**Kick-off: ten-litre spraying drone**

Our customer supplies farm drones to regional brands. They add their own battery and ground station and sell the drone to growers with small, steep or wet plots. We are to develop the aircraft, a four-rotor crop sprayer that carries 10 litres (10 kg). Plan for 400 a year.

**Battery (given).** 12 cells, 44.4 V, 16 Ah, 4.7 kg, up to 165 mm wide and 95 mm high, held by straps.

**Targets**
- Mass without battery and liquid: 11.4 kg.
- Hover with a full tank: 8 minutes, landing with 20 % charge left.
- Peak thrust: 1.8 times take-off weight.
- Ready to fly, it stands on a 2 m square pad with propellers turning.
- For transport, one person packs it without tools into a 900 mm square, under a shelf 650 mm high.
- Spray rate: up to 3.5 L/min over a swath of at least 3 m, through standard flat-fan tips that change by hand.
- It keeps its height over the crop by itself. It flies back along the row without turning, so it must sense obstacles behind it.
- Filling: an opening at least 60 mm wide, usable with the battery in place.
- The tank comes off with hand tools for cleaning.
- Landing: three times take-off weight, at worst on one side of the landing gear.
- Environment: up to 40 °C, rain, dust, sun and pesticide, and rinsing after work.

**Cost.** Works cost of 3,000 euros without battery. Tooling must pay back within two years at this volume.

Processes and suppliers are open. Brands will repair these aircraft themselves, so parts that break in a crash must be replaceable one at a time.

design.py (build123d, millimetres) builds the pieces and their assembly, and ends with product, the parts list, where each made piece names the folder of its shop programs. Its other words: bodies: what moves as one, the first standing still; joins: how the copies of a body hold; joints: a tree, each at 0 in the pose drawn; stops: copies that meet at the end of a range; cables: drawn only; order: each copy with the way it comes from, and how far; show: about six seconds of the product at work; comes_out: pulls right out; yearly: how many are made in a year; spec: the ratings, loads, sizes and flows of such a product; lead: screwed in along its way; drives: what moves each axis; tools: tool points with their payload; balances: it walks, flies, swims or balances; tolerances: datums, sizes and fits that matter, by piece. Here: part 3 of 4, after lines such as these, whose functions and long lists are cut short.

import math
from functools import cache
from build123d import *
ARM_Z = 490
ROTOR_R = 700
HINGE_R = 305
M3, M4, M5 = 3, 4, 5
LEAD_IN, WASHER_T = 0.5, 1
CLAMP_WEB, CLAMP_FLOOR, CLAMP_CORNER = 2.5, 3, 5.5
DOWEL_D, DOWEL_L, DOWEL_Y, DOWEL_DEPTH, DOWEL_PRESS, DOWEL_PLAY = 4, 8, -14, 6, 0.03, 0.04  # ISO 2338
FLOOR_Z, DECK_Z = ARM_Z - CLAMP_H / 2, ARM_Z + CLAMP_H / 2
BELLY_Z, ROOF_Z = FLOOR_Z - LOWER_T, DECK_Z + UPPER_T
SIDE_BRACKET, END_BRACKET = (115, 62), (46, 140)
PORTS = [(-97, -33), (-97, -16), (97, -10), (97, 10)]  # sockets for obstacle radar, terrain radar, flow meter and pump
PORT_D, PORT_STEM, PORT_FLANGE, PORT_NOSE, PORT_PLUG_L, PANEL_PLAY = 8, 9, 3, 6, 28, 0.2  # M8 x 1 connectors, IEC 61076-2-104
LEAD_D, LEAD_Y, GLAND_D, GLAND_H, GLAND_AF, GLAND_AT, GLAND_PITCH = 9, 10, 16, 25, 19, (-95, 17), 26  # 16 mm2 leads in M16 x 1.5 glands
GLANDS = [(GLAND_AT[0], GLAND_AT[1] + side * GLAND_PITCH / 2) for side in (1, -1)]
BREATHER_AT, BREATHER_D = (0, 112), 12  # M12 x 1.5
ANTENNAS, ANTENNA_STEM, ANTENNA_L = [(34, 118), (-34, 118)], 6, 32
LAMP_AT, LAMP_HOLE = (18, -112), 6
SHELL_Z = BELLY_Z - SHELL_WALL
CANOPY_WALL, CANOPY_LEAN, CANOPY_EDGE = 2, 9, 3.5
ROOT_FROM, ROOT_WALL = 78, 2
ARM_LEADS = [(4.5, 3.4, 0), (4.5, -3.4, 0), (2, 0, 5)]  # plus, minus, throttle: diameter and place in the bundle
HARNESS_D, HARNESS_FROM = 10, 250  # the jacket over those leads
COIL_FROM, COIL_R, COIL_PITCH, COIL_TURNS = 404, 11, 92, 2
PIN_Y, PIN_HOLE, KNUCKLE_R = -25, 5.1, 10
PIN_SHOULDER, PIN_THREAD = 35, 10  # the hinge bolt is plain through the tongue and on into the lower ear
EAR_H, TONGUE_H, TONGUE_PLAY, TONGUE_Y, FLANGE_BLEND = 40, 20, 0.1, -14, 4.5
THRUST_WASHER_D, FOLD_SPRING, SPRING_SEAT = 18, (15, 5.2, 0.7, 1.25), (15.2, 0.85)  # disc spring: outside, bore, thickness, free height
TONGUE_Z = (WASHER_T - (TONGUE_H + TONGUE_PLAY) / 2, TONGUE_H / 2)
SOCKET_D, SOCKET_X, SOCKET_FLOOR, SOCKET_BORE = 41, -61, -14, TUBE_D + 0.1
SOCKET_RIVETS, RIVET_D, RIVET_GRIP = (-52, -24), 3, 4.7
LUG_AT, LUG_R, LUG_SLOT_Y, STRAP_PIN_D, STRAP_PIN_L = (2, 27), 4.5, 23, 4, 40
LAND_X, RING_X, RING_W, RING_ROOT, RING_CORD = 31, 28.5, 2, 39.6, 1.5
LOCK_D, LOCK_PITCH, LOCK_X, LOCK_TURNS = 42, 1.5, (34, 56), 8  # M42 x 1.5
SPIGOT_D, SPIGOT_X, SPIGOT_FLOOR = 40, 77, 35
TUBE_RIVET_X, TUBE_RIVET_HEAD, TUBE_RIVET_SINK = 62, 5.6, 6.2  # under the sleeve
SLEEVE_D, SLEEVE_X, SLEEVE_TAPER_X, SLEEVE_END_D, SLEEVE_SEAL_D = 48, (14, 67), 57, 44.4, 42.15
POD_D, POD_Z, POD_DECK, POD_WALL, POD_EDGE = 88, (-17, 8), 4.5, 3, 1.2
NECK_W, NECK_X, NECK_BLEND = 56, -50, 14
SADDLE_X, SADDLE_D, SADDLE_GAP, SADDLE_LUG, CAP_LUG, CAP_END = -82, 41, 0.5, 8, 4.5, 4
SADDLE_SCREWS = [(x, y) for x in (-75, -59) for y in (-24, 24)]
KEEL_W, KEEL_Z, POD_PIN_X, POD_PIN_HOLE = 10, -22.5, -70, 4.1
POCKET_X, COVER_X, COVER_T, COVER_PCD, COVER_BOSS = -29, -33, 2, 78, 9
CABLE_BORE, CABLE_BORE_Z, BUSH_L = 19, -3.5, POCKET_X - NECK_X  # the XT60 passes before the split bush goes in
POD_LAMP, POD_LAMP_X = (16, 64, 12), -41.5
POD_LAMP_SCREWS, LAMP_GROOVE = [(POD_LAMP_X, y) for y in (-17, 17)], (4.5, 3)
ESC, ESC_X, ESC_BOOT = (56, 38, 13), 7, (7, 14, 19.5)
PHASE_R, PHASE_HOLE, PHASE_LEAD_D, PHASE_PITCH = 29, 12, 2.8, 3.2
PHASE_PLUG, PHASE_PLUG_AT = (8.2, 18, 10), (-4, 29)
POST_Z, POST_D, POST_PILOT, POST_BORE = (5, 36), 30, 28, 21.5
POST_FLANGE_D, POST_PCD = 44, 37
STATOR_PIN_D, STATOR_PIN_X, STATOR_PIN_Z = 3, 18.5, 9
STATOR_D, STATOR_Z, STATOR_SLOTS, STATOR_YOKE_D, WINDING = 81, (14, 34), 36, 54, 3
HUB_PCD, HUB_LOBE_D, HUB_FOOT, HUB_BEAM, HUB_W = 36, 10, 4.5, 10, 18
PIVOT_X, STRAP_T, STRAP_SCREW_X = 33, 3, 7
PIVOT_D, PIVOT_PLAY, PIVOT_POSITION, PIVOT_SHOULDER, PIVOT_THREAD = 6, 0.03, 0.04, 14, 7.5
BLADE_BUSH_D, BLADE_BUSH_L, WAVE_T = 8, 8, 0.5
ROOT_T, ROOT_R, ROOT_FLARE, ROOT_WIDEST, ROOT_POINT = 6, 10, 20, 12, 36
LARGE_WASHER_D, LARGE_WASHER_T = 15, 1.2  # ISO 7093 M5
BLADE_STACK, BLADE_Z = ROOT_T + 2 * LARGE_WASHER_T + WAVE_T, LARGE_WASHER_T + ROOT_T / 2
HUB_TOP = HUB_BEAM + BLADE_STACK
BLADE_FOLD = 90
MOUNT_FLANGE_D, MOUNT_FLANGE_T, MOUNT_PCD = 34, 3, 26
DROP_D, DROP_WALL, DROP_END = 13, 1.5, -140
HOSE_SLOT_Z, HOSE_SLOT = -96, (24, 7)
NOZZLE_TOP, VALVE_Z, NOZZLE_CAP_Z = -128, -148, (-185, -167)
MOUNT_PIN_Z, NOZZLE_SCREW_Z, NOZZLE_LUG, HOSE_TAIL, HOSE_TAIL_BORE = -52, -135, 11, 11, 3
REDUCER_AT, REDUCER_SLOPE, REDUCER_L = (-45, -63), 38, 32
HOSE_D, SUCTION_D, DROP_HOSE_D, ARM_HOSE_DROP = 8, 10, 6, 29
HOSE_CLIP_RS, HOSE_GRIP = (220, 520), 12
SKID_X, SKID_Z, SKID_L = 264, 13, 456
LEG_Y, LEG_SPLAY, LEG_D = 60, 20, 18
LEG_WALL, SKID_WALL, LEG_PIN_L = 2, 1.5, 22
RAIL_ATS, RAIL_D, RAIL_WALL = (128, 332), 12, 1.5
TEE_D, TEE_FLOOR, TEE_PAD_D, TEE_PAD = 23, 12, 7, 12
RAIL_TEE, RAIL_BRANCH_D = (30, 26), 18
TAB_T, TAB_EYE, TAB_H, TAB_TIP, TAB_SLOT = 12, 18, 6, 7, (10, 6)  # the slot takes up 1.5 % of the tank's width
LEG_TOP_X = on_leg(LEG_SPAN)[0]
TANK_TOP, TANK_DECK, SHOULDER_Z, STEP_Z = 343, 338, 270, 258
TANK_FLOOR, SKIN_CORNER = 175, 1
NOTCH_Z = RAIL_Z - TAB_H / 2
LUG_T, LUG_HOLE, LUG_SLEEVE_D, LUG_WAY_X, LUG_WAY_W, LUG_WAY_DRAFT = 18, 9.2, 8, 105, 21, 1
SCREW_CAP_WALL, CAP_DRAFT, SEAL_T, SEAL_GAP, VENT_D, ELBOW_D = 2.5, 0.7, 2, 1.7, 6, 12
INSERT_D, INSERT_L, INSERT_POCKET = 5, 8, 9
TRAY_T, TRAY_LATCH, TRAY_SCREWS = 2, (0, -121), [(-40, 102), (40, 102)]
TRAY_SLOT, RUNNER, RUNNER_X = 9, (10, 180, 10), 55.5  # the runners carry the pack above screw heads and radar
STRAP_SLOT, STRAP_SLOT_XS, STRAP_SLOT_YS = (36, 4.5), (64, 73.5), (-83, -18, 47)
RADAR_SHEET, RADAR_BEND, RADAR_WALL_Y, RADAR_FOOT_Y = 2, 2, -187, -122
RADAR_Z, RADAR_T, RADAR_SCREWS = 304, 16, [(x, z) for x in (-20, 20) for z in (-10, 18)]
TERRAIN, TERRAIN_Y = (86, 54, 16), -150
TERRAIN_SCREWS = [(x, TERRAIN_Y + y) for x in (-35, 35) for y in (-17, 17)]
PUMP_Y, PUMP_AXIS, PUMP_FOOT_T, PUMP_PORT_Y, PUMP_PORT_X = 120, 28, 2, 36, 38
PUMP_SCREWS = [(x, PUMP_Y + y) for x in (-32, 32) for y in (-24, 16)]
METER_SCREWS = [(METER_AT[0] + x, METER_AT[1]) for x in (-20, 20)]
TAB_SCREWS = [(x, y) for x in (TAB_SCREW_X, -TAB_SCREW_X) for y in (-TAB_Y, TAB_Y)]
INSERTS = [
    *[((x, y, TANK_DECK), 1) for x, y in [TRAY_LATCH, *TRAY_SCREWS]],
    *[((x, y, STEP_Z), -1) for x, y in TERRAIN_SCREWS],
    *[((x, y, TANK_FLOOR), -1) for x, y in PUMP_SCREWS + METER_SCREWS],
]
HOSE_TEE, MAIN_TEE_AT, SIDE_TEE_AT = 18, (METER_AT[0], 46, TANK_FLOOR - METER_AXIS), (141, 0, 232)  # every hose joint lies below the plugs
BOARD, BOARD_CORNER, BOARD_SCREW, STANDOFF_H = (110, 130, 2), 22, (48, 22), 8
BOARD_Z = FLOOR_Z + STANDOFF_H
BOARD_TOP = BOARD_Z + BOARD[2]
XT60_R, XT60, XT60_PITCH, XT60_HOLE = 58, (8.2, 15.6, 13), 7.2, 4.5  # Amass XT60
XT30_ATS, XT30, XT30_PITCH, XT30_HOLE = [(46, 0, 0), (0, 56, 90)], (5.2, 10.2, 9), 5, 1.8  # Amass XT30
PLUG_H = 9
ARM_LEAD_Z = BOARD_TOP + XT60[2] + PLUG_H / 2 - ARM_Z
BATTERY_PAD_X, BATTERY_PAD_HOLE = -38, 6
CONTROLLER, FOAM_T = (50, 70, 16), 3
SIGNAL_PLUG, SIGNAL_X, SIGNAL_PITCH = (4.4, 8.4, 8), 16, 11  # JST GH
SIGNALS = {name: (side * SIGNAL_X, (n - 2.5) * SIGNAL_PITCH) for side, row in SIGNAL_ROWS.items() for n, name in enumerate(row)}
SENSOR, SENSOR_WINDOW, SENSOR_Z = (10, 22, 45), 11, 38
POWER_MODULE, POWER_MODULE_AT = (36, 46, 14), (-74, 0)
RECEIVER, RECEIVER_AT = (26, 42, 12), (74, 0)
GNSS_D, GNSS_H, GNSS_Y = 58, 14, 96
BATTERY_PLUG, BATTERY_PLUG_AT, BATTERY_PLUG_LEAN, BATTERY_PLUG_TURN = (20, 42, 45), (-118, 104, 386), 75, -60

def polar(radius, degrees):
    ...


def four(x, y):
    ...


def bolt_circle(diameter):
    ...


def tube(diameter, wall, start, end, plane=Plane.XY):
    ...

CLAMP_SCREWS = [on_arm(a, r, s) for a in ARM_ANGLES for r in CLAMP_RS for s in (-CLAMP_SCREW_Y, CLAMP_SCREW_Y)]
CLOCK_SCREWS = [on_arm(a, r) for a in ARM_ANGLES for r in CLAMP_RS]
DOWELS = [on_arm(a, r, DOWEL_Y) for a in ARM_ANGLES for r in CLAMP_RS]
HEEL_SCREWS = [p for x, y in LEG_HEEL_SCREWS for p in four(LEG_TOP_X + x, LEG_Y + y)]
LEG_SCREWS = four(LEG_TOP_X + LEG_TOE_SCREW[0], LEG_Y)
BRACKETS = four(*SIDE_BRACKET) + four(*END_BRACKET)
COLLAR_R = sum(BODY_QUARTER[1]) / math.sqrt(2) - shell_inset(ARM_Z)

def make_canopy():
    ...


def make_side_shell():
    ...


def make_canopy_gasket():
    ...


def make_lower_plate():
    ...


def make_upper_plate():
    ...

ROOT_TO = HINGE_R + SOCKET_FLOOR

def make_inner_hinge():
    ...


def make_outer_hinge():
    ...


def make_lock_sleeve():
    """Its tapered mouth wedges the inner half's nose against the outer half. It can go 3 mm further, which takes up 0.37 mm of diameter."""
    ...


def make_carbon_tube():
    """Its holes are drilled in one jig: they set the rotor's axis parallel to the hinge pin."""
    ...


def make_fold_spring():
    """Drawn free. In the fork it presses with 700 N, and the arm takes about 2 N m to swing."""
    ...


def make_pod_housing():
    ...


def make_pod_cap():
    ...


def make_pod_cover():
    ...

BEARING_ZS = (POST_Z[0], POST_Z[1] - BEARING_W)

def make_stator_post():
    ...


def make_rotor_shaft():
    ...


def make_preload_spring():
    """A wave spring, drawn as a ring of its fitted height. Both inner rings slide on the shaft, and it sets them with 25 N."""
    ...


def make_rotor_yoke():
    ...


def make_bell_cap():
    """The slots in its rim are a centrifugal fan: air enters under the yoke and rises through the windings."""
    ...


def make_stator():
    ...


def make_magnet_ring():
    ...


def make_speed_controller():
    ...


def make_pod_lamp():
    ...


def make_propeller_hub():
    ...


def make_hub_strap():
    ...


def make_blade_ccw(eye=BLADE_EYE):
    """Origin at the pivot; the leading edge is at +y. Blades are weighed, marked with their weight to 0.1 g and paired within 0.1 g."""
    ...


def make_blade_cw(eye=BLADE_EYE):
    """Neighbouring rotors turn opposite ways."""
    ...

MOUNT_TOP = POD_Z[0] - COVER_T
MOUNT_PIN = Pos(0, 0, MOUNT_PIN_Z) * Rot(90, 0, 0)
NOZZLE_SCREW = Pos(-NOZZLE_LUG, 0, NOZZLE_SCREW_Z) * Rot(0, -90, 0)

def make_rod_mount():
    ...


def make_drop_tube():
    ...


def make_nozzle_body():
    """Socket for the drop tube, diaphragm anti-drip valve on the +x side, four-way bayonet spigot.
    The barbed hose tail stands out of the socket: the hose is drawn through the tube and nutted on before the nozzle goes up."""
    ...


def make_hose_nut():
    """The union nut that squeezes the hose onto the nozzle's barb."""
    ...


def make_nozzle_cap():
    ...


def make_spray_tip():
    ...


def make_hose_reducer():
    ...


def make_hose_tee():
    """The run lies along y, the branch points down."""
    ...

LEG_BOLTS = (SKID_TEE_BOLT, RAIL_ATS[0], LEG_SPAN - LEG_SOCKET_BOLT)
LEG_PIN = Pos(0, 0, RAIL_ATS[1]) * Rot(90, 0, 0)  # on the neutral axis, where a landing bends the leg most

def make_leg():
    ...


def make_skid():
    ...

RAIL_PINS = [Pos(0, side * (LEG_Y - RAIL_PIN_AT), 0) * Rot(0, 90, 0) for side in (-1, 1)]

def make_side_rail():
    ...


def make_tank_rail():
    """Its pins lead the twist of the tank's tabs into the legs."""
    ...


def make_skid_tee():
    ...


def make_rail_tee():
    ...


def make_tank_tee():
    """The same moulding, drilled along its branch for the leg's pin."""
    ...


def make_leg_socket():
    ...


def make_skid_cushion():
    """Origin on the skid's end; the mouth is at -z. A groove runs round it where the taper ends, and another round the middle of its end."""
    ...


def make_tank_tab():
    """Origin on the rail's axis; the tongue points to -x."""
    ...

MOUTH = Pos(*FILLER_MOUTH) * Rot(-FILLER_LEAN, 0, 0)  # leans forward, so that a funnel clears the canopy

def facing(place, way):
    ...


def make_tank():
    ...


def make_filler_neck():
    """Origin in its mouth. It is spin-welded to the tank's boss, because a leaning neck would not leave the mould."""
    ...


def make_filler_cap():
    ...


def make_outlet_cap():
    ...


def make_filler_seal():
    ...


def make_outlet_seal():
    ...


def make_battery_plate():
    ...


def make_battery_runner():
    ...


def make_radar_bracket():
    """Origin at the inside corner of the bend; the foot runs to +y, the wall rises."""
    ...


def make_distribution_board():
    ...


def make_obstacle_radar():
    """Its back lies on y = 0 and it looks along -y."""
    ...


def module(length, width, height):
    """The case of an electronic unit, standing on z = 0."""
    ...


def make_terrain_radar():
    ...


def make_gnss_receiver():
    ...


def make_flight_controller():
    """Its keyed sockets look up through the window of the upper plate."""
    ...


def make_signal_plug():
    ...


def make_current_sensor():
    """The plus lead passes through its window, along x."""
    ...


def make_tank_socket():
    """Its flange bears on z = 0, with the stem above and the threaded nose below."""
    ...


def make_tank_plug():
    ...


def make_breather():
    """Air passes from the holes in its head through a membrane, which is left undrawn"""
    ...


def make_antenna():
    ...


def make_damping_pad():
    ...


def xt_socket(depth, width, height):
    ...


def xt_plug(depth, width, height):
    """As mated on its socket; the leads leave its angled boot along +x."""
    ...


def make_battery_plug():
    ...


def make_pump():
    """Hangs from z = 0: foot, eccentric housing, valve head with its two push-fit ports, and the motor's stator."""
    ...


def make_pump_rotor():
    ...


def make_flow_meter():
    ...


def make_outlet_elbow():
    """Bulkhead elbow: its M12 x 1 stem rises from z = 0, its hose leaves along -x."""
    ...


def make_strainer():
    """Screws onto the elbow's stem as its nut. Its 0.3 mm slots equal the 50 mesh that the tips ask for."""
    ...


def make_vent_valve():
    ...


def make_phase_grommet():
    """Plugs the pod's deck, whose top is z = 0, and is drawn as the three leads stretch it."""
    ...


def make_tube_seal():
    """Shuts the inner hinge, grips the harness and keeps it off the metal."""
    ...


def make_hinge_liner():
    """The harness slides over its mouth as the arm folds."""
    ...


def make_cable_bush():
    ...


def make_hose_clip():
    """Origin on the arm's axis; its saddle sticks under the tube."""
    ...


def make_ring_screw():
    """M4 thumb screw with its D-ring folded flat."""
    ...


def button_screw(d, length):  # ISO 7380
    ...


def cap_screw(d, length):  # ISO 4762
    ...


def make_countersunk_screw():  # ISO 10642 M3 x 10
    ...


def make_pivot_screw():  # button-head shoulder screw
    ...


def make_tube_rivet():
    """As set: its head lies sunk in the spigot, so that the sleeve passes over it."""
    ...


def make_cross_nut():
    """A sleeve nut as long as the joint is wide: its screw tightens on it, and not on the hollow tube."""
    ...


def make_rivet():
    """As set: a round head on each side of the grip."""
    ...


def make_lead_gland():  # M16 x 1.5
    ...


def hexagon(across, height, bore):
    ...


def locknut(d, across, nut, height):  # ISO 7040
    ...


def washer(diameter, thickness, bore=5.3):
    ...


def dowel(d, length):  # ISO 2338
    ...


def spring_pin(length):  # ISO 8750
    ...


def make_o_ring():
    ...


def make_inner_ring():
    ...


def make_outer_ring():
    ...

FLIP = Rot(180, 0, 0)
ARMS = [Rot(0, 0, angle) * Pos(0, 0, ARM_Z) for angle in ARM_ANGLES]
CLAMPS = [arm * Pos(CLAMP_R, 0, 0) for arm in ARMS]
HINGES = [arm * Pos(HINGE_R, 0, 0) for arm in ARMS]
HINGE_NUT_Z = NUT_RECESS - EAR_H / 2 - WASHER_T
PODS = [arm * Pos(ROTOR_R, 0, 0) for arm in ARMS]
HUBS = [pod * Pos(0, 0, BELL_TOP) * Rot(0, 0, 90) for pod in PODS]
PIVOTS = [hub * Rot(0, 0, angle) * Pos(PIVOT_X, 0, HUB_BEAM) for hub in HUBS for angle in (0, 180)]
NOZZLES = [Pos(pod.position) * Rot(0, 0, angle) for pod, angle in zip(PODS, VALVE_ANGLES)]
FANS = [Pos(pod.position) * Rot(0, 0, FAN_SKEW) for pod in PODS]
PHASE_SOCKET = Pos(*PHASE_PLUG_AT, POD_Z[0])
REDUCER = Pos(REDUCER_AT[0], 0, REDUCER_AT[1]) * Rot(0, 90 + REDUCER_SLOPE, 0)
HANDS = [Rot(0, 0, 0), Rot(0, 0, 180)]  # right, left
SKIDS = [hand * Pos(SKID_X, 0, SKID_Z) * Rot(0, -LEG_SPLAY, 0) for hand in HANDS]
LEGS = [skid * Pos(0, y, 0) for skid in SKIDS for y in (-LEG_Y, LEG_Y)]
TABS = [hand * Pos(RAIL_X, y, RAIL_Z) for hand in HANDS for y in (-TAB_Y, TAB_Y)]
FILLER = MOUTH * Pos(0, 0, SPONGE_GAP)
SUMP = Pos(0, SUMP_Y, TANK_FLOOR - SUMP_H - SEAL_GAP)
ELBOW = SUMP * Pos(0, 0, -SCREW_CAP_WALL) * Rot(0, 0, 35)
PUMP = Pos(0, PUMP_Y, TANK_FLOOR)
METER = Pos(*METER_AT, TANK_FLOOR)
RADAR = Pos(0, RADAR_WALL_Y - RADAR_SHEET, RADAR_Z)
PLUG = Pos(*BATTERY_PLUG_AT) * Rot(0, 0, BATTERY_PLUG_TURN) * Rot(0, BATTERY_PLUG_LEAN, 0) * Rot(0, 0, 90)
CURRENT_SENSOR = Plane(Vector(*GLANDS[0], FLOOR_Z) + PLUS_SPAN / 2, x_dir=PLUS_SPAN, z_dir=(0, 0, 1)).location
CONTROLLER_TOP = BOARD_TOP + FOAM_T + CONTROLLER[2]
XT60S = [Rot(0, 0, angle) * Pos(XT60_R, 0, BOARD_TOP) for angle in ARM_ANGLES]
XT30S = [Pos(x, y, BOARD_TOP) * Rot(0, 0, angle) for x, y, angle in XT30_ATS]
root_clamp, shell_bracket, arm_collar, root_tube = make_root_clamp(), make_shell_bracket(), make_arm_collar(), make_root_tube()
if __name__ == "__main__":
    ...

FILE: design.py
    inner_hinge, outer_hinge, lock_sleeve, carbon_tube = make_inner_hinge(), make_outer_hinge(), make_lock_sleeve(), make_carbon_tube()
    pod_housing, pod_cap, pod_cover, pod_lamp = make_pod_housing(), make_pod_cap(), make_pod_cover(), make_pod_lamp()
    stator_post, stator, magnet_ring, speed_controller = make_stator_post(), make_stator(), make_magnet_ring(), make_speed_controller()
    rotor_shaft, preload_spring, rotor_yoke, bell_cap = make_rotor_shaft(), make_preload_spring(), make_rotor_yoke(), make_bell_cap()
    propeller_hub, hub_strap, blade_cw, blade_ccw = make_propeller_hub(), make_hub_strap(), make_blade_cw(), make_blade_ccw()
    rod_mount, drop_tube, nozzle_body, nozzle_cap, spray_tip = make_rod_mount(), make_drop_tube(), make_nozzle_body(), make_nozzle_cap(), make_spray_tip()
    leg, skid, side_rail, skid_tee, rail_tee = make_leg(), make_skid(), make_side_rail(), make_skid_tee(), make_rail_tee()
    leg_socket, skid_cushion, tank_tab, hose_reducer, hose_tee = make_leg_socket(), make_skid_cushion(), make_tank_tab(), make_hose_reducer(), make_hose_tee()
    inner_ring, outer_ring, o_ring, m5_washer, large_washer = make_inner_ring(), make_outer_ring(), make_o_ring(), washer(10, WASHER_T), washer(LARGE_WASHER_D, LARGE_WASHER_T)
    cross_nut, m5_nut, countersunk_screw, rivet = make_cross_nut(), locknut(M5, 8, 4.7, 6.2), make_countersunk_screw(), make_rivet()
    standoff, insert = hexagon(5.5, STANDOFF_H, M3), tube(INSERT_D, (INSERT_D - M4) / 2, -INSERT_L, 0)
    strap_pin, clamp_dowel, stator_pin = dowel(STRAP_PIN_D, STRAP_PIN_L), dowel(DOWEL_D, DOWEL_L), dowel(STATOR_PIN_D, DOWEL_L)
    tank_rail, tank_tee, rail_pin, leg_pin = make_tank_rail(), make_tank_tee(), spring_pin(RAIL_BRANCH_D), spring_pin(LEG_PIN_L)
    lead_gland, gland_nut, tube_seal = make_lead_gland(), hexagon(GLAND_AF, 5, GLAND_D), make_tube_seal()
    cable_bush, hose_clip, hinge_liner, phase_grommet = make_cable_bush(), make_hose_clip(), make_hinge_liner(), make_phase_grommet()
    pivot_screw, blade_bush = make_pivot_screw(), washer(BLADE_BUSH_D, BLADE_BUSH_L, PIVOT_D)
    friction_washer, wave_washer = washer(LARGE_WASHER_D, LARGE_WASHER_T, BLADE_BUSH_D + 0.2), washer(12, WAVE_T, 6.4)
    fold_spring, thrust_washer, tube_rivet, hose_nut = make_fold_spring(), washer(THRUST_WASHER_D, WASHER_T), make_tube_rivet(), make_hose_nut()
    tank_socket, tank_plug, signal_plug, phase_plug, antenna = make_tank_socket(), make_tank_plug(), make_signal_plug(), xt_plug(*PHASE_PLUG), make_antenna()
    socket_nut, antenna_nut, lug_sleeve, battery_runner = hexagon(13, 4, PORT_D), hexagon(10, 3, ANTENNA_STEM), washer(LUG_SLEEVE_D, LUG_T), make_battery_runner()
    xt60_socket, xt60_plug, xt30_socket, xt30_plug = xt_socket(*XT60), xt_plug(*XT60), xt_socket(*XT30), xt_plug(*XT30)

    assembly = Compound(children=[
        Pos(0, 0, BELLY_Z) * make_lower_plate(),  # Lower plate-1
        Pos(0, 0, DECK_Z) * make_upper_plate(),  # Upper plate-1
        Pos() * make_side_shell(),  # Side shell-1
        Pos() * make_canopy(),  # Canopy-1
        Pos(0, 0, ROOF_Z) * make_canopy_gasket(),  # Canopy gasket-1
        *[Pos(x, y, FLOOR_Z) * shell_bracket for x, y in BRACKETS],  # Shell bracket
        *[Pos(x, y, BELLY_Z) * FLIP * countersunk_screw for x, y in four(*SIDE_BRACKET)],  # Bracket screw
        *[Pos(x, y, SHELL_Z) * FLIP * button_screw(M3, 12) for x, y in four(*END_BRACKET)],  # Shell screw
        *[Pos(x, y, ROOF_Z + CANOPY_WALL) * cap_screw(M3, 12) for x, y in BRACKETS],  # Canopy screw
        *[place * root_clamp for place in CLAMPS],  # Root clamp
        *[Pos(x, y, z) * clamp_dowel for x, y in DOWELS for z in (BELLY_Z, ROOF_Z - DOWEL_L)],  # Clamp dowel
        *[Pos(x, y, BELLY_Z) * FLIP * button_screw(M3, 10) for x, y in CLAMP_SCREWS],  # Floor screw
        *[Pos(x, y, ROOF_Z) * button_screw(M3, 8) for x, y in CLAMP_SCREWS[::2]],  # Deck screw
        *[Pos(x, y, ROOF_Z) * cap_screw(M3, 35) for x, y in CLAMP_SCREWS[1::2]],  # Pinch screw
        *[Pos(x, y, ROOF_Z) * button_screw(M3, 10) for x, y in CLOCK_SCREWS],  # Clocking screw
        *[Pos(x, y, BELLY_Z) * tank_socket for x, y in PORTS],  # Tank socket
        *[Pos(x, y, FLOOR_Z) * socket_nut for x, y in PORTS],  # Socket nut
        *[Pos(x, y, BELLY_Z) * tank_plug for x, y in PORTS],  # Tank plug
        *[Pos(x, y, BELLY_Z) * antenna for x, y in ANTENNAS],  # Antenna
        *[Pos(x, y, FLOOR_Z) * antenna_nut for x, y in ANTENNAS],  # Antenna nut
        Pos(*BREATHER_AT, BELLY_Z) * make_breather(),  # Breather-1
        Pos(*BREATHER_AT, FLOOR_Z) * hexagon(15, 5, BREATHER_D),  # Breather nut-1
        *[Pos(x, y, BELLY_Z) * FLIP * lead_gland for x, y in GLANDS],  # Lead gland
        *[Pos(x, y, FLOOR_Z) * gland_nut for x, y in GLANDS],  # Gland nut

        Pos(0, 0, BOARD_Z) * make_distribution_board(),  # Distribution board-1
        *[Pos(x, y, FLOOR_Z) * standoff for x, y in four(*BOARD_SCREW)],  # Standoff
        *[Pos(x, y, BELLY_Z) * FLIP * button_screw(M3, 6) for x, y in four(*BOARD_SCREW)],  # Standoff screw
        *[Pos(x, y, BOARD_TOP) * button_screw(M3, 6) for x, y in four(*BOARD_SCREW)],  # Board screw
        *[place * xt60_socket for place in XT60S],  # Motor socket
        *[place * xt60_plug for place in XT60S],  # Motor plug
        *[place * xt30_socket for place in XT30S],  # Auxiliary socket
        *[place * xt30_plug for place in XT30S],  # Auxiliary plug
        PLUG * make_battery_plug(),  # Battery plug-1
        Pos(0, 0, BOARD_TOP) * make_damping_pad(),  # Damping pad-1
        Pos(0, 0, BOARD_TOP + FOAM_T) * make_flight_controller(),  # Flight controller-1
        *[Pos(x, y, CONTROLLER_TOP) * signal_plug for x, y in SIGNALS.values()],  # Signal plug
        CURRENT_SENSOR * make_current_sensor(),  # Current sensor-1
        Pos(*POWER_MODULE_AT, ROOF_Z) * module(*POWER_MODULE),  # Power module-1
        Pos(*RECEIVER_AT, ROOF_Z) * module(*RECEIVER),  # Radio receiver-1
        Pos(0, GNSS_Y, ROOF_Z) * make_gnss_receiver(),  # Satellite receiver-1
        Pos(*LAMP_AT, BELLY_Z) * FLIP * module(22, 22, 7),  # Status lamp-1

        *[arm * Pos(COLLAR_R + 0.5, 0, 0) * Rot(0, 90, 0) * arm_collar for arm in ARMS],  # Arm collar
        *[arm * root_tube for arm in ARMS],  # Root tube
        *[hinge * Pos(SOCKET_FLOOR, 0, 0) * Rot(0, 90, 0) * tube_seal for hinge in HINGES],  # Tube seal
        *[hinge * inner_hinge for hinge in HINGES],  # Inner hinge
        *[hinge * Rot(a, 0, 0) * Pos(x, 0, SOCKET_D / 2) * rivet for hinge in HINGES for a in (0, 90, 180, 270) for x in SOCKET_RIVETS],  # Hinge rivet
        *[hinge * Pos(*LUG_AT, -STRAP_PIN_L / 2) * strap_pin for hinge in HINGES],  # Strap pin
        *[hinge * Pos(0, PIN_Y, EAR_H / 2 + WASHER_T) * button_screw(M5, PIN_SHOULDER + PIN_THREAD) for hinge in HINGES],  # Hinge bolt
        *[hinge * Pos(0, PIN_Y, z) * m5_washer for hinge in HINGES for z in (EAR_H / 2, HINGE_NUT_Z)],  # Hinge washer
        *[hinge * Pos(0, PIN_Y, HINGE_NUT_Z) * FLIP * m5_nut for hinge in HINGES],  # Hinge nut
        *[hinge * outer_hinge for hinge in HINGES],  # Outer hinge
        *[hinge * Pos(0, PIN_Y, TONGUE_Z[1] - SPRING_SEAT[1]) * fold_spring for hinge in HINGES],  # Fold spring
        *[hinge * Pos(0, PIN_Y, TONGUE_Z[0] - WASHER_T) * thrust_washer for hinge in HINGES],  # Thrust washer
        *[hinge * Pos(SPIGOT_FLOOR, 0, 0) * Rot(0, -90, 0) * hinge_liner for hinge in HINGES],  # Hinge liner
        *[hinge * Rot(a, 0, 0) * Pos(TUBE_RIVET_X, 0, SPIGOT_D / 2) * tube_rivet for hinge in HINGES for a in (0, 180)],  # Tube rivet
        *[hinge * Pos(RING_X, 0, 0) * Rot(0, 90, 0) * o_ring for hinge in HINGES],  # Sleeve O-ring
        *[hinge * lock_sleeve for hinge in HINGES],  # Lock sleeve
        *[arm * carbon_tube for arm in ARMS],  # Carbon tube

        *[pod * pod_housing for pod in PODS],  # Pod housing
        *[pod * Pos(NECK_X, 0, CABLE_BORE_Z) * Rot(0, 90, 0) * cable_bush for pod in PODS],  # Cable bush
        *[pod * Pos(POD_PIN_X, 0, KEEL_Z) * FLIP * button_screw(M4, 6) for pod in PODS],  # Keel screw
        *[pod * Pos(0, -PHASE_R, POD_Z[1]) * phase_grommet for pod in PODS],  # Phase grommet
        *[pod * PHASE_SOCKET * phase_plug for pod in PODS],  # Phase plug
        *[pod * pod_cap for pod in PODS],  # Pod cap
        *[pod * Pos(x, y, SADDLE_GAP + CAP_LUG) * cap_screw(M3, 12) for pod in PODS for x, y in SADDLE_SCREWS],  # Saddle screw
        *[pod * Pos(0, 0, MOUNT_TOP) * pod_cover for pod in PODS],  # Pod cover
        *[pod * Pos(x, y, MOUNT_TOP) * FLIP * button_screw(M3, 8) for pod in PODS for x, y in bolt_circle(COVER_PCD)],  # Cover screw

        *[pod * Pos(0, 0, POD_Z[0]) * speed_controller for pod in PODS],  # Speed controller
        *[pod * Pos(POD_LAMP_X, 0, POD_Z[0]) * pod_lamp for pod in PODS],  # Pod lamp
        *[pod * Pos(x, y, POD_Z[0] - 3) * FLIP * button_screw(M3, 8) for pod in PODS for x, y in POD_LAMP_SCREWS],  # Lamp screw
        *[pod * stator_post for pod in PODS],  # Stator post
        *[pod * Pos(STATOR_PIN_X, 0, STATOR_PIN_Z) * stator_pin for pod in PODS],  # Stator pin
        *[pod * Pos(x, y, POD_Z[1] - POD_DECK) * FLIP * cap_screw(M3, 10) for pod in PODS for x, y in bolt_circle(POST_PCD)],  # Post screw
        *[pod * stator for pod in PODS],  # Stator
        *[pod * Pos(0, 0, z) * outer_ring for pod in PODS for z in BEARING_ZS],  # Bearing outer ring
        *[pod * Pos(0, 0, z) * inner_ring for pod in PODS for z in BEARING_ZS],  # Bearing inner ring
        *[pod * preload_spring for pod in PODS],  # Preload spring
        *[pod * rotor_shaft for pod in PODS],  # Rotor shaft
        *[pod * Pos(0, 0, POST_Z[0]) * FLIP * large_washer for pod in PODS],  # Shaft retainer
        *[pod * Pos(0, 0, POST_Z[0] - LARGE_WASHER_T) * FLIP * button_screw(M5, 10) for pod in PODS],  # Shaft screw
        *[pod * rotor_yoke for pod in PODS],  # Rotor yoke
        *[pod * magnet_ring for pod in PODS],  # Rotor magnets
        *[pod * bell_cap for pod in PODS],  # Bell cap

        *[hub * propeller_hub for hub in HUBS],  # Propeller hub
        *[hub * Pos(x, y, HUB_FOOT) * cap_screw(M4, 12) for hub in HUBS for x, y in bolt_circle(HUB_PCD)],  # Hub screw
        *[hub * Pos(0, 0, HUB_TOP) * hub_strap for hub in HUBS],  # Hub strap
        *[hub * Pos(x, 0, HUB_TOP + STRAP_T) * button_screw(M3, 8) for hub in HUBS for x in (-STRAP_SCREW_X, STRAP_SCREW_X)],  # Strap screw
        *[pivot * Pos(0, 0, z) * friction_washer for pivot in PIVOTS for z in (0, LARGE_WASHER_T + ROOT_T)],  # Friction washer
        *[pivot * Pos(0, 0, BLADE_STACK - WAVE_T) * wave_washer for pivot in PIVOTS],  # Pivot washer
        *[pivot * Pos(0, 0, BLADE_STACK + STRAP_T) * pivot_screw for pivot in PIVOTS],  # Pivot screw
        *[pivot * Pos(0, 0, BLADE_Z - BLADE_BUSH_L / 2) * blade_bush for pivot in PIVOTS],  # Blade bush
        *[pivot * Pos(0, 0, BLADE_Z) * blade_cw for pivot in PIVOTS[0:2] + PIVOTS[4:6]],  # Propeller blade CW
        *[pivot * Pos(0, 0, BLADE_Z) * blade_ccw for pivot in PIVOTS[2:4] + PIVOTS[6:8]],  # Propeller blade CCW

        *[pod * rod_mount for pod in PODS],  # Rod mount
        *[pod * Pos(x, y, MOUNT_TOP - MOUNT_FLANGE_T) * FLIP * button_screw(M3, 10) for pod in PODS for x, y in bolt_circle(MOUNT_PCD)],  # Mount screw
        *[pod * drop_tube for pod in PODS],  # Drop tube
        *[pod * MOUNT_PIN * rail_pin for pod in PODS],  # Mount pin
        *[place * nozzle_body for place in NOZZLES],  # Nozzle body
        *[place * hose_nut for place in NOZZLES],  # Hose nut
        *[place * NOZZLE_SCREW * button_screw(M3, 6) for place in NOZZLES],  # Nozzle screw
        *[place * nozzle_cap for place in FANS],  # Nozzle cap
        *[place * spray_tip for place in FANS],  # Spray tip
        *[pod * REDUCER * hose_reducer for pod in PODS],  # Hose reducer
        *[arm * Pos(r, 0, 0) * hose_clip for arm in ARMS for r in HOSE_CLIP_RS],  # Hose clip

        *[hand * Pos(LEG_TOP_X, y, BELLY_Z) * leg_socket for hand in HANDS for y in (-LEG_Y, LEG_Y)],  # Leg socket
        *[Pos(x, y, FLOOR_Z) * button_screw(M4, 10) for x, y in LEG_SCREWS],  # Leg screw
        *[Pos(x, y, FLOOR_Z + CLAMP_FLOOR) * button_screw(M4, 12) for x, y in HEEL_SCREWS],  # Heel screw
        *[place * leg for place in LEGS],  # Leg
        *[place * skid_tee for place in LEGS],  # Skid tee
        *[place * Pos(0, 0, RAIL_ATS[0]) * Rot(turn, 0, 0) * rail_tee for place, turn in zip(LEGS, (-90, 90) * 2)],  # Rail tee
        *[place * Pos(0, 0, RAIL_ATS[1]) * Rot(turn, 0, 0) * tank_tee for place, turn in zip(LEGS, (-90, 90) * 2)],  # Tank tee
        *[place * LEG_PIN * leg_pin for place in LEGS],  # Leg pin
        *[place * Pos(TEE_PAD, 0, z) * Rot(0, 90, 0) * button_screw(M3, 8) for place in LEGS for z in (0, *LEG_BOLTS)],  # Cross bolt
        *[place * Pos(-TEE_PAD, 0, z) * Rot(0, -90, 0) * cross_nut for place in LEGS for z in (0, *LEG_BOLTS)],  # Cross nut
        *[place * Pos(0, 0, RAIL_ATS[0]) * side_rail for place in SKIDS],  # Side rail
        *[place * Pos(0, 0, RAIL_ATS[1]) * tank_rail for place in SKIDS],  # Tank rail
        *[place * Pos(0, 0, z) * pin * rail_pin for place in SKIDS for z in RAIL_ATS for pin in RAIL_PINS],  # Rail pin
        *[place * skid for place in SKIDS],  # Skid
        *[place * Rot(turn, 0, 0) * Pos(0, 0, SKID_L / 2) * skid_cushion for place in SKIDS for turn in (90, -90)],  # Skid cushion

        Pos() * make_tank(),  # Tank-1
        MOUTH * make_filler_neck(),  # Filler neck-1
        *[facing(*place) * insert for place in INSERTS],  # Tank insert
        *[place * tank_tab for place in TABS],  # Tank tab
        *[place * rail_pin for place in TABS],  # Tab pin
        *[Pos(x, y, NOTCH_Z + TAB_H + WASHER_T) * button_screw(M5, 35) for x, y in TAB_SCREWS],  # Tab screw
        *[Pos(x, y, NOTCH_Z + TAB_H) * m5_washer for x, y in TAB_SCREWS],  # Tab washer
        *[Pos(x, y, NOTCH_Z - LUG_T) * lug_sleeve for x, y in TAB_SCREWS],  # Lug sleeve
        *[Pos(x, y, NOTCH_Z - LUG_T) * FLIP * large_washer for x, y in TAB_SCREWS],  # Lug washer
        *[Pos(x, y, NOTCH_Z - LUG_T - LARGE_WASHER_T) * FLIP * m5_nut for x, y in TAB_SCREWS],  # Lug nut
        FILLER * make_filler_cap(),  # Filler cap-1
        FILLER * FLIP * make_filler_seal(),  # Filler seal-1
        FILLER * make_vent_valve(),  # Vent valve-1
        SUMP * FLIP * make_outlet_cap(),  # Outlet cap-1
        SUMP * make_outlet_seal(),  # Outlet seal-1
        SUMP * make_strainer(),  # Strainer-1
        ELBOW * make_outlet_elbow(),  # Outlet elbow-1
        PUMP * make_pump(),  # Pump-1
        PUMP * Pos(0, 0, -PUMP_AXIS) * Rot(90, 0, 0) * make_pump_rotor(),  # Pump rotor-1
        METER * make_flow_meter(),  # Flow meter-1
        *[Pos(x, y, TANK_FLOOR - PUMP_FOOT_T) * FLIP * button_screw(M4, 8) for x, y in PUMP_SCREWS + METER_SCREWS],  # Pump screw
        Pos(*MAIN_TEE_AT) * Rot(90, 0, 90) * hose_tee,  # Hose tee-1
        *[hand * Pos(*SIDE_TEE_AT) * hose_tee for hand in HANDS],  # Hose tee
        Pos(0, 0, TANK_DECK) * make_battery_plate(),  # Battery plate-1
        *[Pos(x, STRAP_SLOT_YS[1], TANK_DECK + TRAY_T) * battery_runner for x in (RUNNER_X, -RUNNER_X)],  # Battery runner
        Pos(*TRAY_LATCH, TANK_DECK + TRAY_T) * make_ring_screw(),  # Ring screw-1
        *[Pos(x, y, TANK_DECK + TRAY_T) * button_screw(M4, 8) for x, y in TRAY_SCREWS],  # Plate screw
        Pos(0, RADAR_WALL_Y, STEP_Z) * make_radar_bracket(),  # Radar bracket-1
        RADAR * make_obstacle_radar(),  # Obstacle radar-1
        *[RADAR * Pos(x, RADAR_SHEET, z) * Rot(-90, 0, 0) * button_screw(M3, 8) for x, z in RADAR_SCREWS],  # Radar screw
        Pos(0, TERRAIN_Y, STEP_Z - RADAR_SHEET) * FLIP * make_terrain_radar(),  # Terrain radar-1
        *[Pos(x, y, STEP_Z - RADAR_SHEET - 4) * FLIP * button_screw(M4, 12) for x, y in TERRAIN_SCREWS],  # Terrain screw
    ])


# ================================================================ product
BLACK, MOTOR_GREY, CARBON, GRAPHITE = "#2b2b2d black anodised", "#414143 dark grey anodised", "#1d1d1f plastic", "#3b3b3d plastic"
AL, HARD_AL, SHEET_AL = "aluminium 6061-T6", "aluminium 7075-T6", "aluminium 5052-H32"
STEEL, STAINLESS = "mild steel S235", "stainless steel 303"
LAMINATE = "phenolic laminate"
NYLON = "PA6-GF30"
ABOVE, BELOW = (0, 0, 1), (0, 0, -1)
FOUR = (1, 2, 3, 4)


def made(material, finish, *names, **more):
    return {name: {"folder": name.lower().replace(" ", "_"), "material": material, "finish": finish, **more} for name in names}


def standard(size, *names, finish="stainless steel"):
    return {name: {"bought": size, "finish": finish} for name in names}


def unit(what, finish, material, grams, **more):
    return {"bought": what, "finish": finish, "material": material, "grams": grams, **more}


def thread(male, d, pitch, start, end):
    return {"male": male, "d": d, "pitch": pitch, "from": start, "to": end}


def copies(name, count, lot=1):
    """The names of the lot-th set of so many copies."""
    return [f"{name}-{(lot - 1) * count + n}" for n in range(1, count + 1)]


def each(number, *names):
    return [f"{name}-{number}" for name in names]


def at(frame, x=0, y=0, z=0):
    return [round(v, 3) for v in (frame * Pos(x, y, z)).position]


def way(frame, x=0, y=0, z=0):
    return [round(v, 6) for v in (frame * Pos(x, y, z)).position - frame.position]


def put(names, side=ABOVE, travel=40):
    return {"put": [names] if isinstance(names, str) else names, "from": side, "travel": travel}


def group(name, first, *steps):
    return {"group": name, "steps": [{"put": [first]}, *steps]}


def blades(k):
    return copies("Propeller blade CW" if k % 2 else "Propeller blade CCW", 2, (k + 1) // 2)


# A folded arm's pod comes to rest on its neighbour's sleeve.
OUTER_ARM = math.hypot(ROTOR_R - HINGE_R, PIN_Y)
FOLD = round(math.degrees(math.acos(((POD_D + SLEEVE_D) / 2 - HINGE_R) / OUTER_ARM) + math.asin(-PIN_Y / OUTER_ARM)), 1)
UNLOCKED = 360 * LOCK_TURNS


def arm_bodies(k):
    return {
        f"arm {k}": [*each(k, "Outer hinge", "Sleeve O-ring", "Carbon tube", "Pod housing", "Cable bush", "Pod cap", "Pod cover", "Speed controller", "Pod lamp", "Stator post", "Stator",
                           "Rod mount", "Drop tube", "Nozzle body", "Nozzle cap", "Spray tip", "Hose reducer", "Hose nut", "Nozzle screw", "Mount pin",
                           "Fold spring", "Hinge liner", "Keel screw", "Phase grommet", "Phase plug", "Stator pin"),
                     f"Hose clip-{2 * k}", *copies("Bearing outer ring", 2, k), *copies("Lamp screw", 2, k), *copies("Tube rivet", 2, k),
                     *[c for name in ("Saddle screw", "Cover screw", "Post screw", "Mount screw") for c in copies(name, 4, k)]],
        f"sleeve {k}": each(k, "Lock sleeve"),
        f"rotor {k}": [*each(k, "Bell cap", "Rotor shaft", "Rotor yoke", "Rotor magnets", "Preload spring", "Shaft retainer", "Shaft screw", "Propeller hub", "Hub strap"),
                       *copies("Hub screw", 4, k), *copies("Friction washer", 4, k),
                       *[c for name in ("Bearing inner ring", "Strap screw", "Pivot washer", "Pivot screw") for c in copies(name, 2, k)]],
        **{f"blade {k}{tag}": [blade, bush] for tag, blade, bush in zip("ab", blades(k), copies("Blade bush", 2, k))},
    }


def arm_joints(k):
    hinge, pod = HINGES[k - 1], PODS[k - 1]
    return [
        {"name": f"fold {k}", "type": "hinge", "on": "frame", "moves": f"arm {k}", "at": at(hinge, y=PIN_Y), "axis": BELOW, "range": [0, FOLD],
         "after": {f"lock {k}": UNLOCKED}, "holds_by": each(k, "Fold spring", "Inner hinge")},  # folded; spread, the sleeve locks it
        {"name": f"lock {k}", "type": "screw", "on": f"arm {k}", "moves": f"sleeve {k}", "at": at(hinge, LOCK_X[0]), "axis": way(hinge, 1), "pitch": LOCK_PITCH,
         "range": [0, 360 * math.ceil((SPIGOT_X - KNUCKLE_R) / LOCK_PITCH)], "comes_out": True},  # off its thread it stays on the carbon tube
        {"name": f"rotor {k}", "type": "hinge", "on": f"arm {k}", "moves": f"rotor {k}", "at": at(pod, z=sum(POST_Z) / 2), "axis": BELOW if k % 2 else ABOVE},
        *[{"name": f"blade {k}{tag}", "type": "hinge", "on": f"rotor {k}", "moves": f"blade {k}{tag}", "at": at(pivot, z=BLADE_Z), "axis": ABOVE,
           "range": [-BLADE_FOLD, BLADE_FOLD], "holds_by": [friction, blade]}
          for tag, pivot, blade, friction in zip("ab", PIVOTS[2 * k - 2:], blades(k), copies("Friction washer", 4, k)[1::2])],
    ]


def arm_joins(k):
    return [
        *[[pin, f"Root clamp-{k}", "press"] for pin in copies("Clamp dowel", 4, k)],
        *[[bush, blade, "press"] for bush, blade in zip(copies("Blade bush", 2, k), blades(k))],
        [f"Arm collar-{k}", "Side shell-1", "snap"], [f"Motor socket-{k}", "Distribution board-1", "solder"],
        *[[*each(k, a, b), how] for a, b, how in [
            ("Root clamp", "Root tube", "clamp"), ("Hinge liner", "Outer hinge", "press"), ("Phase grommet", "Pod housing", "press"),
            ("Stator pin", "Stator post", "press"), ("Mount pin", "Rod mount", "press"), ("Leg pin", "Leg", "press"),
            ("Tube seal", "Inner hinge", "press"), ("Root tube", "Inner hinge", "glue"), ("Strap pin", "Inner hinge", "press"), ("Carbon tube", "Outer hinge", "glue"),
            ("Pod cap", "Carbon tube", "clamp"), ("Pod housing", "Carbon tube", "clamp"), ("Cable bush", "Pod housing", "press"),  # the drop tube is held by its mount pin alone
            ("Stator", "Stator post", "glue"), ("Rotor magnets", "Rotor yoke", "glue"),
            ("Bell cap", "Rotor yoke", "press"), ("Rotor shaft", "Bell cap", "press"),  # both with retaining compound
            ("Nozzle body", "Drop tube", "press"),  # pushed on by hand; its screw holds and clocks it
            ("Motor plug", "Motor socket", "press"), ("Phase plug", "Speed controller", "press")]],  # sprung contacts, pulled by hand
        *[[clip, under, "glue"] for clip, under in zip(copies("Hose clip", 2, k), each(k, "Root tube", "Carbon tube"))],  # adhesive pads
        *[[ring, f"Stator post-{k}", "press"] for ring in copies("Bearing outer ring", 2, k)],  # M7 seats with retaining compound
        *[[screw, f"{under}-{k}", "glue"] for name, count, under in (("Hub screw", 4, "Bell cap"), ("Pivot screw", 2, "Propeller hub"), ("Shaft screw", 1, "Rotor shaft"))
          for screw in copies(name, count, k)],  # thread locker, which a key undoes; the other screws into metal get it too
    ]


def arm_order(k):
    arm, (low, high) = ARMS[k - 1], zip(copies("Bearing outer ring", 2, k), copies("Bearing inner ring", 2, k))
    outward = way(arm, 1)
    return [
        group(f"post {k}", f"Stator post-{k}", put(low, BELOW), put(high), put(f"Stator pin-{k}"), put(f"Stator-{k}")),
        group(f"bell {k}", f"Rotor yoke-{k}", put(f"Rotor magnets-{k}"), put(f"Bell cap-{k}"), put(f"Rotor shaft-{k}", travel=60)),
        group(f"cover {k}", f"Pod cover-{k}", put(f"Speed controller-{k}"), put(f"Rod mount-{k}", BELOW), put(copies("Mount screw", 4, k), BELOW, 70),
              put(f"Phase plug-{k}")),
        group(f"pod {k}", f"Pod housing-{k}", put(f"Phase grommet-{k}"), put(f"@post {k}"), put(copies("Post screw", 4, k), BELOW), put(f"Preload spring-{k}"), put(f"@bell {k}", travel=50),
              put(f"Shaft retainer-{k}", BELOW), put(f"Shaft screw-{k}", BELOW), put(f"Pod lamp-{k}", BELOW), put(copies("Lamp screw", 2, k), BELOW),
              put(f"@cover {k}", BELOW), put(copies("Cover screw", 4, k), BELOW), put(f"Cable bush-{k}", way(arm, -1))),
        group(f"outer arm {k}", f"Outer hinge-{k}", put(f"Sleeve O-ring-{k}", outward, 70), put(f"Hinge liner-{k}", outward, 80), put(f"Carbon tube-{k}", outward, 60),
              put(f"Tube rivet-{2 * k - 1}"), put(f"Tube rivet-{2 * k}", BELOW), put(f"Lock sleeve-{k}", outward, 340), put(f"Fold spring-{k}")),
        group(f"whole arm {k}", f"Inner hinge-{k}", put(f"Tube seal-{k}", way(arm, -1), 60), put(f"Root tube-{k}", way(arm, -1), 60),
              *[put(copies("Hinge rivet", 2, 4 * k - 3 + n), way(arm * Rot(90 * n, 0, 0), z=1)) for n in range(4)],
              put(f"Strap pin-{k}", travel=50), put(f"Thrust washer-{k}", way(arm, y=-1)), put(f"@outer arm {k}", outward, 50),
              put(f"Hinge washer-{2 * k - 1}"), put(f"Hinge bolt-{k}", travel=60), put(f"Hinge washer-{2 * k}", BELOW), put(f"Hinge nut-{k}", BELOW),
              put(f"@pod {k}", outward, 50), put(f"Keel screw-{k}", BELOW), put(f"Pod cap-{k}", travel=60), put(copies("Saddle screw", 4, k))),
        put(f"@whole arm {k}", outward, 90),
    ]


def finish_order(k):
    """Drop rod and propeller go on last."""
    washers = copies("Friction washer", 4, k)
    return [
        put(f"Drop tube-{k}", BELOW), put(f"Mount pin-{k}", way(ARMS[k - 1], y=1)), put(each(k, "Nozzle body", "Hose nut", "Nozzle cap", "Spray tip"), BELOW),
        put(f"Nozzle screw-{k}", way(NOZZLES[k - 1], -1)), put([f"Hose reducer-{k}", *copies("Hose clip", 2, k)], BELOW),
        *[group(f"bushed blade {k}{tag}", blade, put(bush)) for tag, blade, bush in zip("ab", blades(k), copies("Blade bush", 2, k))],
        group(f"propeller {k}", f"Propeller hub-{k}", put(washers[::2]), *[put(f"@bushed blade {k}{tag}") for tag in "ab"], put(washers[1::2]),
              put(copies("Pivot washer", 2, k)), put(f"Hub strap-{k}"), put(copies("Pivot screw", 2, k)), put(copies("Strap screw", 2, k))),
        put(f"@propeller {k}"), put(copies("Hub screw", 4, k)),
    ]


def gear_order(side):
    frame, legs = SKIDS[side - 1], (2 * side - 1, 2 * side)
    down, ahead, behind = way(frame, z=-1), way(frame, y=1), way(frame, y=-1)

    def bolted(numbers):
        return [put([f"Cross bolt-{n}" for n in numbers], way(frame, 1)), put([f"Cross nut-{n}" for n in numbers], way(frame, -1), 30)]

    return [
        *[group(f"leg {n}", f"Leg-{n}", put(f"Tank tee-{n}", way(frame, z=1), 170), put(f"Rail tee-{n}", down, 150), put(f"Skid tee-{n}", down, 50),
                put(f"Leg pin-{n}", behind if n % 2 else ahead), *bolted([4 * n - 2, 4 * n - 1])) for n in legs],
        group(f"gear {side}", f"Skid-{side}", put(f"@leg {legs[0]}", behind, 220), put(each(side, "Side rail", "Tank rail"), ahead),
              put(copies("Tank tab", 2, side), ahead, 100), put(f"@leg {legs[1]}", ahead, 220), *bolted([4 * n - 3 for n in legs]),
              put(copies("Rail pin", 4, side), way(frame, 1)), put(copies("Tab pin", 2, side)),
              put(f"Skid cushion-{legs[0]}", behind, 70), put(f"Skid cushion-{legs[1]}", ahead, 70)),
        put(f"@gear {side}", down, 50), *bolted([4 * n for n in legs]),
    ]


def cable(d, finish, points, first, last, bodies=None, guided=None):
    """A lead through the points, which leaves along first and arrives along last; guided gives its way at the points where something holds it."""
    spots = [Vector(*p) for p in points]
    between = [(b - a) / (b - a).length ** 2 + (c - b) / (c - b).length ** 2 for a, b, c in zip(spots, spots[1:], spots[2:])]
    ways = [Vector(*(guided or {}).get(n, heading)) for n, heading in enumerate([first, *between, last])]
    return {"d": d, "finish": finish, "through": [[body, [round(v, 2) for v in spot], [round(v, 3) for v in heading.normalized()]]
                                                  for body, spot, heading in zip(bodies or ["frame"] * len(spots), spots, ways)]}


RED, WIRE, HOSE = "red rubber", "black rubber", "#eeeeea plastic"
XT30_Z = BOARD_TOP + XT30[2] + PLUG_H / 2
RIGHT, LEFT, FORE, AFT = (1, 0, 0), (-1, 0, 0), (0, 1, 0), (0, -1, 0)
SLACK_LOOP = [(x - 87, n - 165, z + 247) for n, (x, z) in enumerate(polar(10, 20 - 60 * n) for n in range(6))]  # the terrain radar's spare lead


def signal(name, shift=0):
    """Where a lead leaves its plug on the flight controller."""
    x, y = SIGNALS[name]
    return x, y + shift, CONTROLLER_TOP + SIGNAL_PLUG[2] / 2


def signal_lead(d, name, points, last, shift=0):
    """Up out of its plug, and over in a bow toward its next point."""
    start = Vector(signal(name, shift))
    toward = Vector(points[0][0] - start.X, points[0][1] - start.Y).normalized()
    return cable(d, WIRE, [start, start + (toward + ABOVE) * 3.5 * d, *points], ABOVE, last, guided={1: toward})


def arm_cables(k):
    arm, pod, outer = ARMS[k - 1], PODS[k - 1], f"arm {k}"
    outward, esc, slope = way(arm, 1), ROTOR_R + ESC_X - ESC[0] / 2, way(pod * REDUCER, z=1)
    lamp_z = POD_Z[0] + LAMP_GROOVE[1] / 2
    sx, sy = (math.copysign(1, v) for v in outward[:2])
    quarters = [arm * Rot(90 * n, 0, 0) * Pos(COIL_FROM + n * COIL_PITCH / 4, COIL_R, 0) for n in range(4 * COIL_TURNS + 1)]
    coil = [at(frame) for frame in quarters]
    along_coil = {n: way(frame, COIL_PITCH, 0, 2 * math.pi * COIL_R) for n, frame in enumerate(quarters, 3)}
    flank = [(145.5, 40, 241.5), (152, 49, 270), (134.5, 42, 326), (141, 42, 385), (139, 66, 440), (139, 114, 458)]

    def tail(lead):
        """One of the harness's leads, where it lies slack in the root tube."""
        _, side, z = lead
        return [at(arm, ROOT_FROM + 8, side, ARM_LEAD_Z + z), at(arm, (ROOT_FROM + HARNESS_FROM) / 2, side, z - 11), at(arm, HARNESS_FROM, 0.7 * side, 0.7 * z)]

    def phase_lead(r, pole):
        """Half round the pocket to its plug: the cover comes down 60 mm before the leads are taut."""
        bow = [at(pod, *polar(r, angle), z) for angle, z in ((-90, STATOR_Z[0] - WINDING), (-90, POD_Z[1] - POD_DECK), (-90 + math.degrees(9 / r), -5.5), (-40, -2), (0, -1), (42, -2))]
        return cable(PHASE_LEAD_D, WIRE, [*bow, at(pod * PHASE_SOCKET, PHASE_PLUG[0] / 2, pole, PHASE_PLUG[2] + PLUG_H / 2)], BELOW, way(arm, -1), [outer] * 7, {1: BELOW, 2: way(pod, r, 9)})

    return [
        *[cable(lead[0], colour, [at(arm, XT60_R + XT60[0] / 2, lead[1], ARM_LEAD_Z), *tail(lead)], outward, outward) for lead, colour in zip(ARM_LEADS, (RED, WIRE))],
        signal_lead(ARM_LEADS[2][0], f"arm {k}", [at(arm, XT60_R, 0, 14), *tail(ARM_LEADS[2])], outward),
        # The harness's polyurethane jacket is heat-set in a coil, which pays out the 42 mm that folding takes and draws it back.
        cable(HARNESS_D, WIRE, [*[at(arm, r) for r in (HARNESS_FROM, ROOT_TO, HINGE_R + SPIGOT_FLOOR)], *coil, *[at(arm, r, 0, CABLE_BORE_Z) for r in (ROTOR_R + NECK_X - 2, esc)]],
              outward, outward, ["frame"] * 2 + [outer] * (len(coil) + 3), {**along_coil, len(coil) + 3: outward}),
        *[phase_lead(PHASE_R + n * PHASE_PITCH, n * PHASE_PLUG[1] / 4) for n in (-1, 0, 1)],
        cable(1.5, WIRE, [at(pod, POD_LAMP_X, 0, POD_Z[0]), at(pod, POD_LAMP_X + 5, 0, lamp_z), at(arm, esc, 0, lamp_z)], way(arm, 3, 0, 2), outward, [outer] * 3, {1: outward}),
        cable(HOSE_D, HOSE, [*[(sx * SIDE_TEE_AT[0], sy * y, SIDE_TEE_AT[2]) for y in (HOSE_TEE - HOSE_GRIP, HOSE_TEE)], *[(sx * x, sy * y, z) for x, y, z in flank],
                             *[at(arm, r, 0, -ARM_HOSE_DROP) for r in (HOSE_CLIP_RS[0] - 5, 280, 365, HOSE_CLIP_RS[1], 585)],
                             *[at(pod * REDUCER, z=grip - REDUCER_L / 2) for grip in (0, HOSE_GRIP)]],
              (0, sy, 0), slope, ["frame"] * 10 + [outer] * 5, {1: (0, sy, 0), 8: outward, 13: slope}),
        cable(DROP_HOSE_D, HOSE, [*[at(pod * REDUCER, z=REDUCER_L / 2 - grip) for grip in (HOSE_GRIP, 0)], at(pod, -6, 0, HOSE_SLOT_Z), at(pod, 0, 0, HOSE_SLOT_Z - 20), at(pod, z=NOZZLE_TOP + 3)],
              slope, BELOW, [outer] * 5, {1: slope, 3: BELOW}),
    ]


def battery_lead(gland, y):
    """From the plug in a free bow behind the leg, up through its gland, and over to its pad on the board."""
    pad, over, cup = Vector(BATTERY_PAD_X, y, BOARD_TOP), Vector(*gland, FLOOR_Z + 5), at(PLUG, y=y)
    crown = ((pad.X + over.X) / 2, (pad.Y + over.Y) / 2, FLOOR_Z + SENSOR_Z)
    return cable(LEAD_D, WIRE, [at(PLUG, 0, y, -BATTERY_PLUG[2] / 2), cup, (gland[0] - 3, gland[1] + 42 - y, cup[2] + 5), (*gland, BELLY_Z - GLAND_H), over, crown, pad],
                 way(PLUG, z=1), BELOW, guided={1: way(PLUG, z=1), 3: ABOVE, 4: ABOVE, 5: (pad.X - over.X, pad.Y - over.Y, 0)})


def hose(d, start, leaving, between, end, arriving):
    """From one push-fit port to another; both ends are pushed in."""
    points = [Vector(*start) - Vector(*leaving) * HOSE_GRIP, start, *between, end, Vector(*end) + Vector(*arriving) * HOSE_GRIP]
    return cable(d, HOSE, points, leaving, arriving, guided={1: leaving, len(points) - 2: arriving})


def riser(s, under):
    """The hose from the main tee under the tank, to the tee under its right (1) or left (-1) shoulder."""
    side = [(s * 120, 34, 160), (s * 138, 8, 184)]
    return hose(HOSE_D, at(Pos(*MAIN_TEE_AT), s * HOSE_TEE), (s, 0, 0), [*under, *side], (s * SIDE_TEE_AT[0], 0, SIDE_TEE_AT[2] - HOSE_TEE), ABOVE)


def under_port(n):
    return (*PORTS[n], BELLY_Z - PORT_FLANGE - PORT_PLUG_L)


def over_port(n, shift=0):
    """The last two points of a lead that comes over the board to a socket in the floor."""
    x, y = PORTS[n]
    return [(x - math.copysign(18, x), y + shift, ARM_Z + 4), (x, y + shift, BELLY_Z + PORT_STEM)]


def pump_lead(d, port, y, end):
    """From its plug under the body, inside the right front leg and down round the tank's bow."""
    side = [(98, y + 30, 392 + y), (104, y + 90, 354), (118, y + 122, 308), (122, y + 126, 268), (115, y + 122, 225), (108, y + 108, 178)]
    return cable(d, WIRE, [under_port(port), *side, *end], BELOW, LEFT)


def radar_lead(port, shift, end, last):
    """From its plug under the body down the left leg and round the tank's shoulder."""
    points = [(-100, -56, 398 - shift), (-120, -82 + shift, 368), (-146, -78 + shift, 308), (-149, -96, 274 - shift), (-127, -121, 266 - shift), (-103, -149, 263 - shift)]
    return cable(3, WIRE, [under_port(port), *points, *end], BELOW, last)


product = {
    "name": "Agricultural spraying quadcopter, 10 L",
    "yearly": 400,
    "balances": True,
    "pieces": {
        **made("ASA", "#1f62f2 plastic", "Canopy"),
        **made("PC-ABS", CARBON, "Side shell"),
        **made(LAMINATE, CARBON, "Lower plate", "Upper plate", "Battery plate"),
        **made("foam", "black foam", "Canopy gasket", "Damping pad", "Filler seal"),  # closed-cell EPDM sponge
        **made("rubber EPDM", "#333335 rubber", "Arm collar", "Skid cushion", "Outlet seal"),
        **made("rubber EPDM", "#1d1d1f rubber", "Battery runner"),
        **made(AL, BLACK, "Root clamp", "Shell bracket", "Root tube", "Bell cap", "Propeller hub", "Hub strap",
               "Rod mount", "Drop tube", "Leg socket", "Leg", "Side rail", "Tank rail", "Skid", "Tank tab"),
        **made(AL, MOTOR_GREY, "Pod housing", "Pod cap"),
        **made(AL, "aluminium", "Stator post"),
        **made(HARD_AL, BLACK, "Inner hinge"),
        **made(HARD_AL, BLACK, "Outer hinge", threads=[thread(True, LOCK_D, LOCK_PITCH, (LOCK_X[1], 0, 0), (LOCK_X[0], 0, 0))]),
        **made(AL, BLACK, "Lock sleeve", threads=[thread(False, LOCK_D, LOCK_PITCH, (SLEEVE_X[1], 0, 0), (LOCK_X[0], 0, 0))]),
        **made(SHEET_AL, BLACK, "Pod cover"),
        **made(SHEET_AL, "aluminium", "Radar bracket"),
        **made(STAINLESS, "stainless steel", "Rotor shaft"),
        **made(STEEL, "#414143 paint", "Rotor yoke"),
        **made(NYLON, GRAPHITE, "Propeller blade CW", "Propeller blade CCW"),
        **made(NYLON, "#2b2b2d plastic", "Skid tee", "Rail tee", "Tank tee"),
        **made("HDPE", "#e6e6e4 plastic", "Tank"),
        **made("PP", CARBON, "Filler cap"),
        **made("PP", "white plastic", "Outlet cap"),
        **made("FR4", "black plastic", "Distribution board"),

        "Carbon tube": unit("roll-wrapped carbon fibre tube 36 x 33, cut to 310 and drilled", "#444446 plastic", "carbon fibre", 80),
        "Stator": unit("frameless outrunner motor 8120, 120 rpm/V, 44.4 V 2700 W", "copper", "steel", 460),
        "Rotor magnets": unit("frameless outrunner motor 8120, 120 rpm/V, 44.4 V 2700 W", "nickel", "steel", 56),
        "Speed controller": unit("potted brushless speed controller 44.4 V 80 A", CARBON, "aluminium", 75,
                                 threads=[thread(False, M3, 0.5, (x, y, 0), (x, y, 6)) for x, y in bolt_circle(MOUNT_PCD)]),
        "Pod lamp": unit("sealed LED navigation lamp 5 V 0.5 W", "white plastic", "PC", 10),
        "Nozzle body": unit("flat-fan nozzle 110-02 with 6 mm hose tail, anti-drip valve and bayonet cap", CARBON, "acetal (POM)", 20,
                            threads=[thread(False, M3, 0.5, (-NOZZLE_LUG, 0, NOZZLE_SCREW_Z), (-DROP_D / 2, 0, NOZZLE_SCREW_Z))]),
        "Hose nut": unit("flat-fan nozzle 110-02 with 6 mm hose tail, anti-drip valve and bayonet cap", "stainless steel", "stainless steel 304", 3),
        "Nozzle cap": unit("flat-fan nozzle 110-02 with 6 mm hose tail, anti-drip valve and bayonet cap", "#d8231f plastic", "acetal (POM)", 6),
        "Spray tip": unit("flat-fan nozzle 110-02 with 6 mm hose tail, anti-drip valve and bayonet cap", "#d8231f plastic", "ceramic", 2),
        "Hose reducer": unit("push-fit hose reducer 8 to 6", CARBON, "acetal (POM)", 6),
        "Hose tee": unit("push-fit hose tee 8", CARBON, "acetal (POM)", 10),
        "Outlet elbow": unit("bulkhead push-fit hose elbow M12 x 1 to 10, with face seal", CARBON, "acetal (POM)", 12, threads=[thread(True, ELBOW_D, 1, (0, 0, 9), (0, 0, 0))]),
        "Strainer": unit("suction strainer M12 x 1, 50 mesh", "white plastic", "PP", 3, threads=[thread(False, ELBOW_D, 1, (0, 0, 0), (0, 0, 7))]),
        "Vent valve": unit("umbrella vent valve 6", "white rubber", "silicone", 1),
        "Filler neck": unit("threaded spin-weld tank neck 3 inch", "#e6e6e4 plastic", "HDPE", 31),
        "Pump": unit("diaphragm pump 5 L/min with brushless motor 44.4 V 60 W", CARBON, "PA6", 310),
        "Pump rotor": unit("diaphragm pump 5 L/min with brushless motor 44.4 V 60 W", BLACK, "steel", 75),
        "Flow meter": unit("turbine flow meter 0.3 to 6 L/min, 5 V", "white plastic", "acetal (POM)", 35),
        "Obstacle radar": unit("24 GHz obstacle radar, CAN, 12 V 2 W", GRAPHITE, "PC", 95,
                               threads=[thread(False, M3, 0.5, (x, 0, z), (x, -7, z)) for x, z in RADAR_SCREWS]),
        "Terrain radar": unit("24 GHz terrain radar, CAN, 12 V 2 W", GRAPHITE, "PC", 90),
        "Flight controller": unit("flight controller with gyros and barometer, 5 V 2 W", BLACK, "aluminium", 85),
        "Power module": unit("power module 44.4 V to 5 V and 12 V with voltage monitor", BLACK, "aluminium", 42),
        "Radio receiver": unit("2.4 GHz radio receiver 5 V", CARBON, "ABS", 18),
        "Satellite receiver": unit("RTK satellite receiver with compass, 5 V", CARBON, "ABS", 45),
        "Status lamp": unit("LED status lamp 5 V 0.3 W", "white plastic", "PC", 8),
        "Battery plug": unit("anti-spark battery plug QS12-S, 44.4 V 250 A", CARBON, "PA6", 55),
        "Current sensor": unit("Hall current sensor 300 A, 5 V", CARBON, "PBT-GF30", 18),
        "Phase plug": unit("keyed three-pole motor plug 80 A", "yellow plastic", "PA6", 6),
        "Signal plug": unit("keyed signal plug JST GH", "white plastic", "PA6", 0.3),
